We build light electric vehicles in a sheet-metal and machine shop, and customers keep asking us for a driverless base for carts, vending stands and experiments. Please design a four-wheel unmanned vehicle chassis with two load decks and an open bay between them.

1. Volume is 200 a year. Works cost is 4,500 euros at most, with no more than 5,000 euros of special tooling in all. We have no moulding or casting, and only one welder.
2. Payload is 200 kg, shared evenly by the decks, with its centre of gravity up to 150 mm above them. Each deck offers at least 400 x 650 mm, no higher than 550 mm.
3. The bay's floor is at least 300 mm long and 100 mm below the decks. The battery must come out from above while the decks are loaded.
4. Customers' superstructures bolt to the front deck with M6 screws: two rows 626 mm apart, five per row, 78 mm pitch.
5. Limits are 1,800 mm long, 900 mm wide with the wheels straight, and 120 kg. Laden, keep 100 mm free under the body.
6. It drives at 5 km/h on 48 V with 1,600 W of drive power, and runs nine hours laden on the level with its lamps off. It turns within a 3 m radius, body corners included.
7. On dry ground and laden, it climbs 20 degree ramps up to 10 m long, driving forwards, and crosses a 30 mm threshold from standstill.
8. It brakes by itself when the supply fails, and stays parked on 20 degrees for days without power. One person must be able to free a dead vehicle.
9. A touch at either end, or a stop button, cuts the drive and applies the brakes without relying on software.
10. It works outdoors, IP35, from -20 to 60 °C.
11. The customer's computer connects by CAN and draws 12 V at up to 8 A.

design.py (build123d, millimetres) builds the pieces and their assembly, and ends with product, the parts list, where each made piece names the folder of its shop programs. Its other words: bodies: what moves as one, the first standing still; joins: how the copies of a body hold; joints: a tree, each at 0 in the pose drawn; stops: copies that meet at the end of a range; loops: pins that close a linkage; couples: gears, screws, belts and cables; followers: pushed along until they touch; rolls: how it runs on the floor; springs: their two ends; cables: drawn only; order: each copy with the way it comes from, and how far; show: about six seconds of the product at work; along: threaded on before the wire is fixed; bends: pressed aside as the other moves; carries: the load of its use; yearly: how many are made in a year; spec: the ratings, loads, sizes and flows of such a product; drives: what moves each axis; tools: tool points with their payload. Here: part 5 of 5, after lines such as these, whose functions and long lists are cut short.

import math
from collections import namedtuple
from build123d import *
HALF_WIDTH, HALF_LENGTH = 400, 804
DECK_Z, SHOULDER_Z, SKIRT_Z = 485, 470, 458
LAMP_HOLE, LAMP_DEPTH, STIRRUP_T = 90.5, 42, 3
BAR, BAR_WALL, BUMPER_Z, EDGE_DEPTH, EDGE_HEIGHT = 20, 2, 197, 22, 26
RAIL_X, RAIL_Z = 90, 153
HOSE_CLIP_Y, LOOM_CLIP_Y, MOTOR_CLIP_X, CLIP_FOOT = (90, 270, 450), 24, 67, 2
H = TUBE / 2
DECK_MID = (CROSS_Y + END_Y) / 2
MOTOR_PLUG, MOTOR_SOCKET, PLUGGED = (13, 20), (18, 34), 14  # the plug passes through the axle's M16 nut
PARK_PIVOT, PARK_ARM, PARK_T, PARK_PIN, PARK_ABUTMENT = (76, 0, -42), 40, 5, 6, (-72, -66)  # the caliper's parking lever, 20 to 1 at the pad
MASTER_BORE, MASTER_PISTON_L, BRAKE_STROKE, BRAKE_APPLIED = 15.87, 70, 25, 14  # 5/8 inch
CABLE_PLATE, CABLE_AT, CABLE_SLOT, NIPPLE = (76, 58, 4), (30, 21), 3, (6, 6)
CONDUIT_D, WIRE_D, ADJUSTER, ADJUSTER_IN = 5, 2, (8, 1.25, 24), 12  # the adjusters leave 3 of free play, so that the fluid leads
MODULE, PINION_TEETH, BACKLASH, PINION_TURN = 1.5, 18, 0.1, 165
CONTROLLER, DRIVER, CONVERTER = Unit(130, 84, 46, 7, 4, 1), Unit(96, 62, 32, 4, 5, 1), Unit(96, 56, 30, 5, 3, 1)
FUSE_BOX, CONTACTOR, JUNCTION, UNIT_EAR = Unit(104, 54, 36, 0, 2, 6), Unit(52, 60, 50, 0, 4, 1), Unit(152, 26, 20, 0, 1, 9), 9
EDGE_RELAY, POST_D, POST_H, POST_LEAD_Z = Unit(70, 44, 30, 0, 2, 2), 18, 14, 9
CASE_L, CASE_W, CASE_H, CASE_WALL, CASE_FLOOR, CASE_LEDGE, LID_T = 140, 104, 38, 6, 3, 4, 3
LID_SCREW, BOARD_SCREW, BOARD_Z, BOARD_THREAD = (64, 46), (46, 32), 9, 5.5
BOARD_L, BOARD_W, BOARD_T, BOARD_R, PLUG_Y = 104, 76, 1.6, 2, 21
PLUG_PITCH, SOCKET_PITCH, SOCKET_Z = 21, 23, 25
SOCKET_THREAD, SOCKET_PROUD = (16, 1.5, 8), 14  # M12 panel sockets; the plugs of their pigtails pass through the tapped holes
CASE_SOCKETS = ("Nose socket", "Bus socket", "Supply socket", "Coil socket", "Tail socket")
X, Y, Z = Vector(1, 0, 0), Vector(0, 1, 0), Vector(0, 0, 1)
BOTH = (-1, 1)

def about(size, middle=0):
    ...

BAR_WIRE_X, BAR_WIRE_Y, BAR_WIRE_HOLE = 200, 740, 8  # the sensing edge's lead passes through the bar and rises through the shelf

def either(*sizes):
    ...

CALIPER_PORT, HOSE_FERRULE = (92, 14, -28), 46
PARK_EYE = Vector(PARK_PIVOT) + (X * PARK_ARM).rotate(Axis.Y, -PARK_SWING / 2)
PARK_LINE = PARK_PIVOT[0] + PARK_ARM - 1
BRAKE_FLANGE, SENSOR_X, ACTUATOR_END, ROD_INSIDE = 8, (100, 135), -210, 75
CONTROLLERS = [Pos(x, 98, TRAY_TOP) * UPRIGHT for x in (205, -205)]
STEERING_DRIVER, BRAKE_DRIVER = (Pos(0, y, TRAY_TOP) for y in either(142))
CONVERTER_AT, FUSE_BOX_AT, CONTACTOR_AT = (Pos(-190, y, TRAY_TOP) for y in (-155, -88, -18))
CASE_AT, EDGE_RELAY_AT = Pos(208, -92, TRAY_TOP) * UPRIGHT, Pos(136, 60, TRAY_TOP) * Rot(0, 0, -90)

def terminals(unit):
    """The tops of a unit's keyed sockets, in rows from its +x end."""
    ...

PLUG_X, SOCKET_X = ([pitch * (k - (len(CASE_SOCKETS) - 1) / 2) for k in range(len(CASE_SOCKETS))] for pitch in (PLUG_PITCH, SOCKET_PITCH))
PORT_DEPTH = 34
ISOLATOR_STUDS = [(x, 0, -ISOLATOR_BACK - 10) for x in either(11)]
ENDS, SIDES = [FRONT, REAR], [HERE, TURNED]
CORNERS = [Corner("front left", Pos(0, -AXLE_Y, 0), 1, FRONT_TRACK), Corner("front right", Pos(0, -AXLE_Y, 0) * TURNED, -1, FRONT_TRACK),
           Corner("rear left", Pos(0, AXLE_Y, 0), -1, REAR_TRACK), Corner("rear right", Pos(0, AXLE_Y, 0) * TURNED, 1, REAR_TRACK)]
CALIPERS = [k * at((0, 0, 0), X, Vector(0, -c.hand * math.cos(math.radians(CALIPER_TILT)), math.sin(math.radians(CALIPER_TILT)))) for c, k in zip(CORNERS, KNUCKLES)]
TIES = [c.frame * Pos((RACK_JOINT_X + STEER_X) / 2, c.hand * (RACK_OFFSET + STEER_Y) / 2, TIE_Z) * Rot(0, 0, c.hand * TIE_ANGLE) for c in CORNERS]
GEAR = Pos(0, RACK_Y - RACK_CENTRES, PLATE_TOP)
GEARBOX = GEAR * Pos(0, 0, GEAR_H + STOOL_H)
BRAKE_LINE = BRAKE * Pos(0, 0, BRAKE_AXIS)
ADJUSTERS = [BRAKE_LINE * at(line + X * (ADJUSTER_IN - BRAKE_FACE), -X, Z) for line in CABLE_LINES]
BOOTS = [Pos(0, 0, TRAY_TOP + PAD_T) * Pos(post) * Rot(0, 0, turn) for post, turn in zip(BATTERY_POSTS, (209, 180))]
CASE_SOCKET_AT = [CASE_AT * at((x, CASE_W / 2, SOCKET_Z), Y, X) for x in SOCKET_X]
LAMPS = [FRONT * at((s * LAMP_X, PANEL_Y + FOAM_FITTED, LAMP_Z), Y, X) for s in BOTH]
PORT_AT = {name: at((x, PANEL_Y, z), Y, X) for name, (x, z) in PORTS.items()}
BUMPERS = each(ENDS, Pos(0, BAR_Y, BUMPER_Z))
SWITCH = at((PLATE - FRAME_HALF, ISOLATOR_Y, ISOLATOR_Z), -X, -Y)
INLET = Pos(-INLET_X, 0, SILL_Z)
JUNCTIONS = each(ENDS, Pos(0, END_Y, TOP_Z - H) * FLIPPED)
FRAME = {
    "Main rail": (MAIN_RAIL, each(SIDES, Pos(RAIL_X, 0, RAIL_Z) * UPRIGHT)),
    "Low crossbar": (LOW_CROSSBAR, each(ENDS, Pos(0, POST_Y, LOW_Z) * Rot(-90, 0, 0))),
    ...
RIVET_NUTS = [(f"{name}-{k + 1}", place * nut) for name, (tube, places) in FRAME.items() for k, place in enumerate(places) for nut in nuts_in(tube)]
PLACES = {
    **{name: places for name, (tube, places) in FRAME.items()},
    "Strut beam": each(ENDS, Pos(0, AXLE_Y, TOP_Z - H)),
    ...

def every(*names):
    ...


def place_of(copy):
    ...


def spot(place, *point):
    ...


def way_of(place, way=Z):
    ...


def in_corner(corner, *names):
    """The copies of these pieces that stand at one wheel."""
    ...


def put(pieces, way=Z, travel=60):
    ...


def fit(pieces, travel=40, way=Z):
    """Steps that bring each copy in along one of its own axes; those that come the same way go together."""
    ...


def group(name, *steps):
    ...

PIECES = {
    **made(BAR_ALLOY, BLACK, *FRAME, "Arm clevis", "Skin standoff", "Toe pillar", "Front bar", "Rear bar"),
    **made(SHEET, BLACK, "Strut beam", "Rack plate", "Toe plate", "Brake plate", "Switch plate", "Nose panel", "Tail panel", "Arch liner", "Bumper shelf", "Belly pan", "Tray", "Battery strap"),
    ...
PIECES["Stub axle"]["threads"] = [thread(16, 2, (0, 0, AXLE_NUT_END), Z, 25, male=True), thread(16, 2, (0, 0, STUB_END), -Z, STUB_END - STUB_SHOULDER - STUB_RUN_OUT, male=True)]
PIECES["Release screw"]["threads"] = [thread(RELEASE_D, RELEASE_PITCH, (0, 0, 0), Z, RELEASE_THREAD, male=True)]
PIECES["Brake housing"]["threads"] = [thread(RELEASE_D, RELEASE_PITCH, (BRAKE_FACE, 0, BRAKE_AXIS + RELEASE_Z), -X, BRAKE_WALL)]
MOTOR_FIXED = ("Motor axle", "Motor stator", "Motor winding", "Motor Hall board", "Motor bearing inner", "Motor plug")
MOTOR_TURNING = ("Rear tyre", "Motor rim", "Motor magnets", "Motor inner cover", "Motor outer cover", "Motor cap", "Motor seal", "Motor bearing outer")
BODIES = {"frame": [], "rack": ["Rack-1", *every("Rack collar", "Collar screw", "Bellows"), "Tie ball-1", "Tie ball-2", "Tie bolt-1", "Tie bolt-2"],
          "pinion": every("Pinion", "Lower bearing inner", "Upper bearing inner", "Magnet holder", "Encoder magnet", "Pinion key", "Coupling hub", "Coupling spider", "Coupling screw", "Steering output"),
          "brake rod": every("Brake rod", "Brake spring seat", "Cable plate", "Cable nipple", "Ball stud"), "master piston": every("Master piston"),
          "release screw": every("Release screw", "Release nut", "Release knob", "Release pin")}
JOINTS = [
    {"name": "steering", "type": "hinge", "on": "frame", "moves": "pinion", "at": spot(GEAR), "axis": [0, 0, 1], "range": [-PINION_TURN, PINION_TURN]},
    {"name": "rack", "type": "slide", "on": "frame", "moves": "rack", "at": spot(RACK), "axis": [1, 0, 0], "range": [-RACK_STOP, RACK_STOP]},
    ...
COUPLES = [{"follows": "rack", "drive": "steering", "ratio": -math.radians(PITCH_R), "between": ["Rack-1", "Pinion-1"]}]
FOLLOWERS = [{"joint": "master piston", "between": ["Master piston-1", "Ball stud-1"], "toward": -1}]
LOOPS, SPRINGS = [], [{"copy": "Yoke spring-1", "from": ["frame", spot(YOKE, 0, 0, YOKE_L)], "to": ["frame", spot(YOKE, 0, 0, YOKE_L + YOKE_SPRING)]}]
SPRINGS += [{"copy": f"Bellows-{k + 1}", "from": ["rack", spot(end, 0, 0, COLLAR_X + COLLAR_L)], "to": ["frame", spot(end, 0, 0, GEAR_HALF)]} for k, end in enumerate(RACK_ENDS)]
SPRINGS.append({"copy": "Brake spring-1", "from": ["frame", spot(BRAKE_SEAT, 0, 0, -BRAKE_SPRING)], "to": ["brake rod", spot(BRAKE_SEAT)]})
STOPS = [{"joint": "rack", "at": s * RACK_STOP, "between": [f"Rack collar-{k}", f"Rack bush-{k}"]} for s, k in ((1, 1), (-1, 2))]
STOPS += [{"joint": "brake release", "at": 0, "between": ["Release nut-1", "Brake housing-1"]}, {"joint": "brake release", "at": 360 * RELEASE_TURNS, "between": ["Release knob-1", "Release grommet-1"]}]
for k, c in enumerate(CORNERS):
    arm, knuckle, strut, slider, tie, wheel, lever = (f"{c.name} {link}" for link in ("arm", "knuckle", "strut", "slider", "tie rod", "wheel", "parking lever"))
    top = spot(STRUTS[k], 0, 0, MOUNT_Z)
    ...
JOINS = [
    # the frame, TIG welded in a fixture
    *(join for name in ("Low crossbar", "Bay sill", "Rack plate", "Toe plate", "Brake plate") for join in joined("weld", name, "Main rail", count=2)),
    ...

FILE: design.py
def corner_steps(k, c):
    """Strut, knuckle, lower arm and tie rod of one corner."""
    here, out = lambda *names: in_corner(c, *names), way_of(c.frame, X)
    ends = [[f"Tie end-{n}", f"Tie ball-{n}"] for n in (k + 1, k + 5)]
    along = Vector(way_of(TIES[k], X))
    return [
        group(f"{c.name} strut", {"put": here("Damper body", "Damper rod", "Rebound buffer")}, put(here("Bump rubber"), Z, 90), put(here("Tender spring"), Z, 180), put(here("Spring slider"), Z, 175),
              put(here("Road spring"), Z, 145), put(here("Spring cap"), Z, 60), put(here("Top mount", "Top ball"), Z, 45), put(here("Top nut"), Z, 20)),
        put([f"@{c.name} strut"], -Z, 60), put(here("Mount screw"), Z, 30),
        put(here("Left knuckle", "Right knuckle"), out, 80), *fit(here("Strut bolt"), 60), *fit(here("Strut nut"), 16),
        group(f"{c.name} arm", {"put": here("Arm plate")}, put(here("Arm sleeve"), -Vector(out), 20), put(here("Arm boss"), out, 25),
              *(step for bush in zip(here("Arm bush shell"), here("Arm bush"), here("Arm bush core")) for step in fit(bush, 45)),
              put(here("Arm bearing", "Arm ball"), Z, 25), put(here("Arm circlip"), Z, 20)),
        put([f"@{c.name} arm"], -Z, 50), *fit(here("Pivot washer"), 10), *fit(here("Pivot bolt"), 75), *fit(here("Pivot nut"), 20), *fit(here("Ball bolt"), 50),
        group(f"{c.name} tie rod", {"put": here("Tie rod")}, *fit(here("Tie jam nut"), 10), put(ends[0], -along, 30), put(ends[1], along, 30)),
        put([f"@{c.name} tie rod"], Z, 40), put(here("Tie bolt"), Z, 40),
    ]


def wheel_steps(k, c):
    """A wheel with its disc, then the caliper."""
    here, out = lambda *names: in_corner(c, *names), Vector(way_of(c.frame, X))
    endward = Y if k > 1 else -Y
    from_behind = lambda *names: [{"put": here(name), "path": [list(-out * 50), list(endward * 115), [0, 0, -90]]} for name in names]
    caliper = {"put": here("Caliper", "Parking lever"), "path": [way_of(CALIPERS[k], X * 20), list(-out * 60), list(endward * 50), [0, 0, -150]]}
    if k < 2:
        inner, outer = zip(here("Hub bearing inner"), here("Hub bearing outer"))
        steps = [group(f"{c.name} stub axle", {"put": here("Stub axle")}, *fit(here("Stub key"), 10, Y)), put([f"@{c.name} stub axle"], out, 90), *from_behind("Axle washer", "Axle nut"),
                 group(f"{c.name} wheel", {"put": here("Front hub")}, put(list(inner), -out, 20), put(here("Hub spacer"), out, 45), put(list(outer), out, 20),
                       put(here("Front rim", "Front tyre"), out, 80), put(here("Brake disc"), -out, 20), put(here("Wheel screw"), -out, 40)),
                 put([f"@{c.name} wheel"], out, 130), put(here("Hub washer"), out, 45), put(here("Hub nut"), out, 45), put(here("Hub cap"), out, 30)]
    else:
        steps = [group(f"{c.name} wheel", {"put": here(*MOTOR_FIXED, *MOTOR_TURNING)}, put(here("Brake disc"), -out, 110), put(here("Disc screw"), -out, 25)),
                 put([f"@{c.name} wheel"], out, 200), *from_behind("Axle washer", "Axle nut", "Motor socket")]
    return [*steps, caliper, *fit(here("Caliper screw"), 30)]


def side_steps(k):
    out, strips = Vector(way_of(SIDES[k], X)), every("Arch strip")[3 * k:3 * k + 3]
    nuts = [put(every("Inlet nut"), Z, 10)] if k else []
    return [group(f"side {k + 1}", {"put": [f"Side skin-{k + 1}"]}, *nuts, put([f"{name}-{k + 1}" for name in ("Left corner", "Right corner", "Bay strip", "Nose strip")] + strips, -out, 50)),
            put([f"@side {k + 1}"], out, 80)]


def bumper_steps(k, name):
    out = way_of(ENDS[k], Y)
    return [group(f"{name} bumper", {"put": [f"{name} bar-1"]}, put(every("Bar nut")[4 * k:4 * k + 4], Z, 20), *fit(every("Bar plug")[2 * k:2 * k + 2], 15), put([f"{name} edge-1"], out, 30)),
            put([f"@{name} bumper"], -Z, 30), put(every("Bar screw")[4 * k:4 * k + 4], Z, 20)]


# The weldments are coated before nuts and bushes go in. Cables and hoses are laid before the panels close, and the brakes then bled; these steps are not listed
ORDER = [
    {"put": every("Main rail")}, *fit(every("Arm clevis"), 40, Y),
    put(every("Low crossbar", "Bay sill", "Rack plate", "Toe plate", "Brake plate")), put(every("Toe pillar", "Corner post", "Bay post")),
    put(every("Floor rail"), Z, 140), put(every("Outrigger")), put(every("Sill rail")), put(every("Sill hanger"), -Z), *fit(every("Skin standoff", "Switch plate")),
    put(every("Bay crossbar", "Top crossbar")), put(every("Front deck rail", "Rear deck rail")), put(every("Strut beam")),
    *(step for name in every(*FRAME) for step in fit([nut for nut, (tube, place) in zip(every("Rivet nut"), RIVET_NUTS) if tube == name], 16)),
    *fit(every("Cable clip", "Loom clip", "Motor cable clip"), 12),
    group("steering gear", {"put": every("Steering housing")}, *fit(every("Rack bush"), 20), put(every("Gear dowel"), -Z, 25), put(every("Lower bearing inner", "Lower bearing outer"), Z, 65), put(every("Rack"), X, 200),
          group("pinion", {"put": every("Pinion")}, put(every("Magnet holder"), -Z, 15), put(every("Encoder magnet"), -Z, 10), put(every("Upper bearing inner", "Upper bearing outer"), Z, 35), put(every("Pinion key"), X, 10),
                put(every("Coupling hub", "Coupling spider"), Z, 25), put(["Coupling screw-1"], X, 12)),
          put(["@pinion"], Z, 70), *fit(every("Yoke"), 40), *fit(every("Yoke spring"), 30), *fit(every("Yoke plug"), 15),
          *fit(every("Rack collar"), 55), *fit(every("Collar screw"), 10), *fit(every("Bellows"), 110),
          put(every("Motor stool"), Z, 60), put(every("Steering motor", "Steering output"), Z, 40), put(["Coupling screw-2"], X, 40), put(every("Stool plug"), X, 15), put(every("Gearbox screw"), Z, 95),
          put(every("Steering encoder"), -Z, 10), put(every("Encoder screw"), -Z, 25)),
    put(["@steering gear"], Z, 330), put(every("Housing screw"), -Z, 25),
    # a clamp holds the brake spring short until the ball stud is screwed in, through the master cylinder's bore
    group("brake unit", {"put": every("Brake housing")}, put(every("Release screw"), Y, 30), put(every("Release nut"), -Y, 10),
          group("brake cylinder", {"put": every("Brake actuator", "Brake rod")}, put(every("Brake spring"), Y, 80), put(every("Brake spring seat"), Y, 15)),
          put(["@brake cylinder"], -Y, 90), put(every("Cable plate"), Z, 70), put(every("Ball stud"), Y, 75), put(every("Master cylinder", "Master piston"), Y, 40),
          *fit(every("Cylinder screw"), 22), *fit(every("Pressure sensor"), 15),
          *(step for k in range(len(ADJUSTERS)) for step in (group(f"adjuster {k + 1}", {"put": [f"Cable adjuster-{k + 1}"]}, put([f"Adjuster nut-{k + 1}"], Y, 20)), put([f"@adjuster {k + 1}"], -Y, 15))),
          put(every("Cable nipple"), Y, 10), put(every("Brake cover"), Z, 80), put(every("Brake cover screw"), Z, 15)),
    {"put": ["@brake unit"], "path": [[0, 0, 40], [0, 420, 0]]}, put(every("Brake foot screw"), -Z, 25),
    put(every("Arch liner"), -Z, 30), *fit(every("Arch liner screw"), 20),
    *(step for k, c in enumerate(CORNERS) for step in corner_steps(k, c)),
    group("controller", {"put": every("Controller case")}, put(every("Controller board"), Z, 35), put(every("Board screw"), Z, 40), *fit(every(*CASE_SOCKETS), 12),
          put(every("Controller gasket"), Z, 10), put(every("Controller lid"), Z, 10), put(every("Lid screw"), Z, 15)),
    group("tray", {"put": every("Tray")}, *fit(every("Tray nut"), 5), *fit(every("Tray grommet"), 10), put(every("Battery pad"), Z, 20), put(["@controller"], Z, 150),
          put(every("Motor controller", "Steering driver", "Brake driver", "Converter", "Fuse box", "Contactor", "Edge relay"), Z, 150), put(every("Unit screw"), Z, 20)),
    {"put": ["@tray"], "path": [[0, 0, 6], [680, 0, 0]]}, put(every("Tray screw"), Z, 20),
    put(every("Isolator"), X, 30), *fit(["Panel nut-7"], 20), *fit(every("Isolator knob"), 15), *fit(every("Knob screw"), 15), *fit(every("Stud boot"), 15),
    group("pan", {"put": every("Belly pan")}, *fit(every("Pan grommet"), 10)), put(["@pan"], -Z, 200), put(every("Pan screw"), -Z, 20),
    group("battery", {"put": every("Battery")}, put(every("Plus boot", "Minus boot"), Z, 20)), put(["@battery"], Z, 200),
    group("strap", {"put": every("Battery strap")}, put(every("Battery cushion"), -Z, 110)), put(["@strap"], Z, 200), put(every("Strap screw"), Z, 15),
    *(step for k, c in enumerate(CORNERS) for step in wheel_steps(k, c)),
    *fit(every("Bumper shelf"), 30, Y), *fit(every("Shelf screw"), 20), *fit(every("Shelf grommet"), 10),
    *(put([box], way_of(end, Y), 40) for box, end in zip(every("Junction box"), ENDS)), *(put([screw], -Z, 20) for screw in every("Junction screw")),
    group("nose", {"put": every("Nose panel")}, *fit(["Lip seal-1"], 10), put(every("Lamp gasket"), -Y, 10),
          *(put([f"Lamp {part}-{k}" for part in ("housing", "halo", "reflector", "lens")], -Y, 50) for k in (1, 2)), put(every("Lamp clamp"), Y, 50), put(every("Lamp screw"), Y, 20)),
    group("tail", {"put": every("Tail panel")}, *fit(["Lip seal-2"], 10), put(every("Release grommet"), Y, 10),
          put(every("Stop button", "Power switch", "Charge gauge", "CAN socket", "Outlet", "Radio receiver"), Y, 40), put(every("Panel nut")[:6], -Y, 40)),
    put(["@nose"], -Y, 90), put(["@tail"], Y, 90), *fit(every("Panel screw"), 20), put(every("Release knob"), Y, 15), *fit(every("Release pin"), 42), *bumper_steps(0, "Front"), *bumper_steps(1, "Rear"),
    *side_steps(0), *side_steps(1), *fit(every("Side screw"), 20), put(every("Charge inlet", "Inlet cover"), -Z, 20), put(every("Inlet screw"), -Z, 60),
    *(group(f"liner {k}", {"put": [f"Bay liner-{k}"]}, put([nut for nut in every("Hatch nut") if (place_of(nut).position.X > 0) == (k == 1)], -Z, 10)) for k in (1, 2)),
    put(["@liner 1"], Z, 140), put(["@liner 2"], Z, 140), put(every("Liner screw"), Z, 20),
    put(every("Front deck", "Rear deck"), Z, 40), put(every("Deck screw", "Deck cap"), Z, 20),
    put(every("Hatch"), Z, 140), put(every("Hatch screw"), Z, 20), put(every("Slope cover"), Z, 140), put(every("Cover screw"), Z, 20),
]


def plug(place, point, way=Z):
    """A terminal, and the way in which a lead leaves it."""
    return Vector(spot(place, *point)), Vector(way_of(place, way))


def sockets(place, unit):
    return [plug(place, point) for point in terminals(unit)]


def lead(d, finish, start, out, corners, back, end, ends_on="frame", radius=0):
    """A cable that leaves one terminal for a distance, runs through rounded corners and comes straight into another."""
    path = [start[0], start[0] + start[1] * out, *map(Vector, corners), end[0] + end[1] * back, end[0]]
    ways = [(b - a).normalized() for a, b in zip(path, path[1:])]
    through = [(path[0], ways[0])]
    for corner, a, b in zip(path[1:], ways, ways[1:]):
        reach = (radius or BEND_RATIO * d) * math.tan(math.radians(a.get_angle(b)) / 2)
        through += [(corner - a * reach, a), (corner + b * reach, b)] if reach > 0.5 else []
    through.append((path[-1], ways[-1]))
    rows = [["frame", [round(v, 2) for v in point], [round(v, 4) for v in way]] for point, way in through]
    if ends_on != "frame":  # the last bend is left out, so that the lead hangs free
        rows[-3:] = [[ends_on, *rows[-1][1:]]]
    return {"d": d, "finish": finish, "through": rows}


def pigtail(k):
    """From the back of one of the controller's sockets to its plug on the board."""
    pad, back = (PLUG_X[k], PLUG_Y, BOARD_Z + BOARD_T), (SOCKET_X[k], CASE_W / 2 - SOCKET_THREAD[2], SOCKET_Z)
    return {"d": 4, "finish": SHEATH, "through": [["frame", spot(CASE_AT, *pad), [0, 0, 1]], ["frame", spot(CASE_AT, *back), way_of(CASE_AT, Y)]]}


def hose(k, outlet, out, back, *corners):
    """From the master cylinder to a caliper, where its ferrule holds it straight past the parking lever."""
    port, knuckle = plug(CALIPERS[k], CALIPER_PORT, -Z), f"{CORNERS[k].name} knuckle"
    free = lead(5, HOSE, OUTLETS[outlet], out, corners, back, (port[0] + port[1] * HOSE_FERRULE, port[1]), knuckle)
    return {**free, "through": [*free["through"], [knuckle, spot(CALIPERS[k], *CALIPER_PORT), free["through"][-1][2]]]}


def parking_cable(k, line, out, back, *corners):
    """The conduit from an adjuster to a caliper, and the wire in it from the cable plate to the parking lever."""
    name, seat, abutment = CORNERS[k].name, plug(ADJUSTERS[line], (0, 0, ADJUSTER[2])), plug(CALIPERS[k], (PARK_LINE, 0, PARK_ABUTMENT[0] + 4), -Z)
    conduit = lead(CONDUIT_D, HOSE, seat, out, corners, back, abutment, f"{name} knuckle", CONDUIT_R)
    nipple, eye = spot(PLACES["Cable nipple"][line], 0, 0, -CABLE_PLATE[2]), spot(CALIPERS[k], *(PARK_EYE - Z * 3.5))
    through = conduit["through"]
    return [conduit, {"d": WIRE_D, "finish": "stainless steel", "through": [["brake rod", nipple, through[0][2]], *through, [f"{name} parking lever", eye, through[-1][2]]]}]


BEND_RATIO, CONDUIT_R = 3.5, 45
HOSE_X, HOSE_Z, CONDUIT_Z = RAIL_X - H - CLIP_FOOT - CONDUIT_D, *about(CONDUIT_D, RAIL_Z)
PLUS, MINUS, PHASES, SHEATH, BUS, HOSE = "#c8141e rubber", "black rubber", "#e8731a rubber", "#55595e rubber", "#6a3fa0 rubber", "black rubber"
POSTS = [plug(boot, (POST_D / 2, 0, POST_LEAD_Z), X) for boot in BOOTS]
FUSES, RELAY, TWELVE = sockets(FUSE_BOX_AT, FUSE_BOX), sockets(CONTACTOR_AT, CONTACTOR), sockets(CONVERTER_AT, CONVERTER)
GUARD = sockets(EDGE_RELAY_AT, EDGE_RELAY)
LEFT_DRIVE, RIGHT_DRIVE = (sockets(place, CONTROLLER) for place in CONTROLLERS)
STEER_DRIVE, BRAKE_DRIVE = sockets(STEERING_DRIVER, DRIVER), sockets(BRAKE_DRIVER, DRIVER)
TO_BOARD = [plug(place, (0, 0, SOCKET_PROUD)) for place in CASE_SOCKET_AT]
NOSE_BOX, TAIL_BOX = (sockets(place, JUNCTION) for place in JUNCTIONS)
STUDS = [plug(SWITCH, stud, -Z) for stud in ISOLATOR_STUDS]
PORT_BACK = {name: plug(place, (0, 0, -PORT_DEPTH), -Z) for name, place in PORT_AT.items()}
LAMP_BACK = [plug(place, (-s * 22, 0, -LAMP_DEPTH), -Z) for s, place in zip(BOTH, LAMPS)]
EDGE_BACK = [plug(place, (BAR_WIRE_X, BAR / 2, 0), -Y) for place in BUMPERS]
MOTOR_IN = [plug(place, (0, 0, MOTOR_SOCKET[1])) for place in PLACES["Motor socket"]]
OUTLETS = [plug(BRAKE_LINE, (x, -22, z), -Y) for x in SENSOR_X for z in either(3)]
SENSOR_OUT = [plug(place, (0, 0, 34)) for place in PLACES["Pressure sensor"]]
STEERING_MOTOR_IN, ENCODER_OUT = plug(GEARBOX, (0, 36, 116), Y), plug(GEAR, (0, 22, -10), Y)
ACTUATOR_IN, INLET_OUT = plug(BRAKE_LINE, (ACTUATOR_END + 10, 23, 48), Y), plug(INLET, (0, -122, -38), Y)

# Rails:
#   48 V standby, 100 A: battery, main fuse, isolator, standby bus. It feeds the contactor, the brake driver (10 A fuse) and the converter (7.5 A), and takes the charging inlet (5 A).
#   48 V drive, 100 A: contactor, drive bus. It feeds each motor controller (45 A at most, 50 A fuse) and the steering driver (4 A at most, 10 A fuse).
#   12 V, 15 A: converter, with two fused outputs. It feeds the outlet (10 A) and the controller board (5 A); behind its own 4 A fuse and a transistor, the board switches the lamps and the contactor's coil.
#     The power switch carries only that transistor's gate current, and the tail's loom has a 1 A fuse on the board.
#   5 V, 0.3 A: controller board, for the pressure sensors and the receiver. Each driver feeds its own Hall sensors or encoder.
# The contactor's coil is fed through the stop button's contacts and then the edge relay's, and returns through a FET on the board; the brake driver's enable input lies across that coil.
# The edge relay is wired straight to both sensing edges, and opens within 20 ms if either is pressed, cut or shorted. It is fed from behind the stop button, and stays open until that is pressed and freed.
# The button, either edge, the power switch or any loss of supply so cuts the drive bus and lets the spring put the brake on, whatever the processor or its FET does.
# A watchdog chip on the board resets a processor that hangs, which opens the FET. The board only reads the relay's signal and the contactor's mirror contact, and won't start with a welded contactor.
# CAN runs from the board through the four drivers to the tail's socket, with 120 ohms on the board and in the last motor controller.
# Other plugs, lugs and banjos are not drawn: each cable or hose ends on the face of its socket
CABLES = [
    # battery circuit, 16 mm2 thin-wall
    lead(7, PLUS, POSTS[0], 30, [], 65, FUSES[1]),
    lead(7, MINUS, POSTS[1], 42, [], 65, FUSES[3]),
    lead(7, PLUS, FUSES[11], 26, [(-230, 51, 237)], 14, STUDS[1]),
    lead(7, PLUS, FUSES[9], 26, [(-225, 70, 237)], 24, STUDS[0]),
    lead(7, PLUS, FUSES[7], 39, [], 26, RELAY[1]),
    lead(7, PLUS, FUSES[5], 45, [], 31, RELAY[2]),
    # twin leads from the branch fuses: 6 mm2 to the motor controllers, 1.5 mm2 to the others
    lead(9, SHEATH, FUSES[0], 78, [(-50, -109, 292), (193, -109, 291), (196, 144, 291)], 23, LEFT_DRIVE[2]),
    lead(9, SHEATH, FUSES[8], 31, [(-227, 43, 253)], 34, RIGHT_DRIVE[3]),
    lead(6, SHEATH, FUSES[2], 24, [(-123, -124, 238)], 29, STEER_DRIVE[3]),
    lead(6, SHEATH, FUSES[4], 23, [(-139, 38, 235), (-132, 120, 234)], 25, BRAKE_DRIVE[0]),
    lead(6, SHEATH, FUSES[6], 22, [], 28, TWELVE[0]),
    lead(5, SHEATH, INLET_OUT, 17, [(-370, -48, 232), (-292, 51, 239), (-233, 51, 245), (-233, -96, 245)], 14, FUSES[10]),
    # hub motors: three phases of 4 mm2 and the Hall sensors, to the plugs in the axles
    lead(8.5, PHASES, LEFT_DRIVE[3], 37, [(67, 151, 260), (67, 225, 260), (67, 250, 204.5), (67, 300, 204.5), (75, 450, 200)], 45, MOTOR_IN[0], "rear left knuckle"),
    lead(8.5, PHASES, RIGHT_DRIVE[0], 37, [(-67, 151, 260), (-67, 225, 260), (-67, 250, 204.5), (-67, 300, 204.5), (-75, 450, 200)], 45, MOTOR_IN[1], "rear right knuckle"),
    # steering motor, steering encoder, and the brake's cylinder with its encoder and holding brake
    lead(6, PHASES, STEER_DRIVE[0], 34, [(-52, -166, 249), (-53, -284, 254), (-32, -284, 314)], 39, STEERING_MOTOR_IN),
    lead(4, SHEATH, STEER_DRIVE[1], 32, [(57, -201, 249), (43, -244, 246), (6, -247, 164)], 46, ENCODER_OUT),
    lead(6, PHASES, BRAKE_DRIVE[4], 43, [(-54, 164, 252), (-54, 300, 252)], 31, ACTUATOR_IN),
    # the controller's pigtails, 12 V, the contactor's coil by way of the edge relay, and the brake driver's enable
    *map(pigtail, range(len(CASE_SOCKETS))),
    lead(5.5, SHEATH, TO_BOARD[2], 47, [(84, -96, 204), (37, -128, 269), (-100, -139, 266), (-154, -139, 256)], 22, TWELVE[2]),
    lead(4, SHEATH, TO_BOARD[3], 15, [(127, -69, 232)], 25, GUARD[0]),
    lead(4, SHEATH, GUARD[1], 36, [(140, -100, 243), (-87, -110, 243), (-124, -93, 241)], 16, RELAY[0]),
    lead(4, SHEATH, RELAY[3], 18, [(-150, 60, 247), (-110, 158, 247)], 20, BRAKE_DRIVE[3]),
    lead(6, SHEATH, TWELVE[1], 65, [(-114, -100, 273), (-114, -70, 262), (-114, 100, 262), (-54, 160, 270), (-54, 250, 270), (-54, 285, 448), (-54, 610, 448), (105, 650, 340)], 30, PORT_BACK["outlet"]),
    # CAN, twisted and screened
    lead(4.5, BUS, TO_BOARD[1], 33, [(67, -113, 226)], 17, STEER_DRIVE[4]),
    lead(4.5, BUS, STEER_DRIVE[2], 51, [(-122, -115, 266), (-124, 151, 268)], 45, RIGHT_DRIVE[2]),
    lead(4.5, BUS, RIGHT_DRIVE[1], 18, [(-161, 132, 241)], 30, BRAKE_DRIVE[1]),
    lead(4.5, BUS, BRAKE_DRIVE[2], 33, [(198, 139, 242)], 14, LEFT_DRIVE[1]),
    lead(4.5, BUS, LEFT_DRIVE[0], 48, [(58, 165, 271), (58, 245, 271), (68, 280, 448), (68, 600, 448), (35, 640, 310)], 30, PORT_BACK["can"]),
    # the sensing edges, through the junction boxes to the edge relay
    lead(4, SHEATH, NOSE_BOX[1], 20, [(-48, -730, 370), (-BAR_WIRE_X, -BAR_WIRE_Y, 330)], 42, EDGE_BACK[0]),
    lead(4, SHEATH, GUARD[2], 51, [(124, -140, 258), (70, -175, 258), (70, -250, 258), (68, -280, 448), (68, -600, 448), (16, -640, 378)], 49, NOSE_BOX[5]),
    lead(4, SHEATH, TAIL_BOX[1], 20, [(48, 730, 370), (BAR_WIRE_X, BAR_WIRE_Y, 335)], 42, EDGE_BACK[1]),
    lead(4, SHEATH, GUARD[3], 63, [(125, 125, 278), (69, 160, 278), (68, 200, 268), (68, 240, 268), (82, 280, 448), (82, 620, 448), (-16, 668, 385)], 42, TAIL_BOX[5]),
    # the nose's loom: lamps
    lead(5.5, SHEATH, TO_BOARD[0], 57, [(71, -170, 236), (64, -189, 248), (62, -255, 249), (54, -280, 448), (54, -610, 448), (48, -645, 390)], 37, NOSE_BOX[7]),
    lead(5, SHEATH, NOSE_BOX[8], 8, [(64, -694, 326), (191, -694, 325)], 20, LAMP_BACK[0]),
    lead(5, SHEATH, NOSE_BOX[0], 40, [(-64, -693, 339), (-108, -693, 334)], 19, LAMP_BACK[1]),
    # the tail's loom: stop button, power switch, gauge, receiver and pressure sensors
    lead(5.5, SHEATH, TO_BOARD[4], 30, [(112, -36, 250), (114, 120, 250), (52, 175, 252), (52, 255, 252), (54, 290, 448), (54, 560, 448), (-48, 640, 390)], 37, TAIL_BOX[7]),
    lead(4, SHEATH, TAIL_BOX[4], 15, [(0, 696, 381)], 4, PORT_BACK["stop"]),
    lead(4, SHEATH, TAIL_BOX[8], 57, [(-86, 694, 334)], 28, PORT_BACK["switch"]),
    lead(4, SHEATH, TAIL_BOX[6], 2, [(-35, 695, 346)], 24, PORT_BACK["gauge"]),
    lead(4, SHEATH, TAIL_BOX[0], 5, [(64, 698, 380)], 24, PORT_BACK["radio"]),
    lead(4, SHEATH, TAIL_BOX[2], 50, [(15, 680, 345), (-72, 680, 290)], 20, SENSOR_OUT[1]),
    lead(4, SHEATH, TAIL_BOX[3], 50, [(0, 660, 335), (-76, 660, 290)], 20, SENSOR_OUT[0]),
    # braided PTFE brake hoses from double banjos; the front pair is clipped along the main rails
    hose(0, 1, 46, 70, (HOSE_X, 640, HOSE_Z), (HOSE_X, -500, HOSE_Z), (58, -530, 185), (50, -595, 195), (95, -600, 205)),
    hose(1, 0, 30, 70, (52, 655, 178), (-HOSE_X, 645, HOSE_Z), (-HOSE_X, -500, HOSE_Z), (-58, -530, 185), (-50, -595, 195), (-95, -600, 205)),
    hose(2, 2, 60, 30, (110, 620, 215), (125, 540, 205)),
    hose(3, 3, 40, 30, (62, 640, 290), (-90, 610, 290), (-130, 545, 215)),
    # parking cables; the front pair shares the hoses' clips
    *(cable for k, line, s in ((0, 0, 1), (1, 2, -1)) for cable in parking_cable(k, line, 26, 90, (s * 50, 385, CONDUIT_Z), (s * HOSE_X, 310, CONDUIT_Z), (s * HOSE_X, -480, CONDUIT_Z), (s * 25, -545, 200), (s * 12, -640, 250), (s * 90, -648, 250))),
    *(cable for k, line, s in ((2, 1, 1), (3, 3, -1)) for cable in parking_cable(k, line, 55, 102, (s * 122, 421, 245))),
]


PAYLOAD_KG = 200  # spread over the two decks


def sprung(corners, angle):
    return {f"{c.name} arm": angle for c in corners}


product = {
    "name": "Four-wheel unmanned vehicle chassis",
    "yearly": 200,
    "pieces": PIECES,
    "bodies": BODIES,
    "joins": JOINS,
    "joints": JOINTS,
    "stops": STOPS,
    "loops": LOOPS,
    "springs": SPRINGS,
    "couples": COUPLES,
    "followers": FOLLOWERS,
    "bends": [list(pair) for buffer in ("Bump rubber", "Rebound buffer") for pair in zip(every(buffer), every("Damper body"))],
    "cables": CABLES,
    "rolls": {"along": [0, -1, 0], "wheels": [[f"{c.name} wheel", tyre] for c, tyre in zip(CORNERS, every("Front tyre", "Rear tyre"))]},
    "drives": [
        *({"joint": f"{c.name} wheel", "by": [f"Motor stator-{k + 1}", f"Motor magnets-{k + 1}"], "rated": 50, "peak": 140, "speed": 400} for k, c in enumerate(CORNERS[2:])),
        {"joint": "steering", "by": ["Steering motor-1", "Steering output-1"], "rated": 13, "peak": 26, "speed": 300},
        {"joint": "brake", "by": ["Brake actuator-1", "Brake rod-1"], "rated": 600, "peak": 900, "speed": 60},
    ],
    "tools": [{"on": deck, "at": spot(end, 0, DECK_MID, DECK_Z), "payload_kg": PAYLOAD_KG / 2} for deck, end in zip(every("Front deck", "Rear deck"), ENDS)],
    "carries": [{"on": ["Front deck-1", "Rear deck-1"], "newtons": round(9.8 * PAYLOAD_KG)}],
    "order": ORDER,
    "show": [
        {"light": True, "seconds": 0.5},
        {"move": {"roll": 900}, "seconds": 1.5},
        {"move": {"steering": PINION_TURN, **sprung(CORNERS[:2], 1)}, "seconds": 0.7},
        {"move": {"steering": -PINION_TURN, **sprung(CORNERS[:2], 1.1)}, "seconds": 1.2},
        {"move": {"steering": 0, **sprung(CORNERS[:2], 0)}, "seconds": 0.6},
        {"move": sprung(CORNERS[:2], 10), "seconds": 0.4},
        {"move": {**sprung(CORNERS[:2], 0), **sprung(CORNERS[2:], 10)}, "seconds": 0.4},
        {"move": sprung(CORNERS[2:], 0), "seconds": 0.4},
        {"move": {"brake": BRAKE_APPLIED}, "seconds": 0.4},
    ],
    "spec": {"size": [2 * HALF_LENGTH, 2 * HALF_WIDTH, None], "grams": 100000, "volts": 48, "watts": 1600, "run_hours": 9, "ip": 35, "use": "vehicle, outdoor", "celsius": [-20, 60],
             "work": [{"drive": "steering", "by": "motor", "out": "rack", "travel": 77, "newtons": 500, "rated": 13000}]},
}
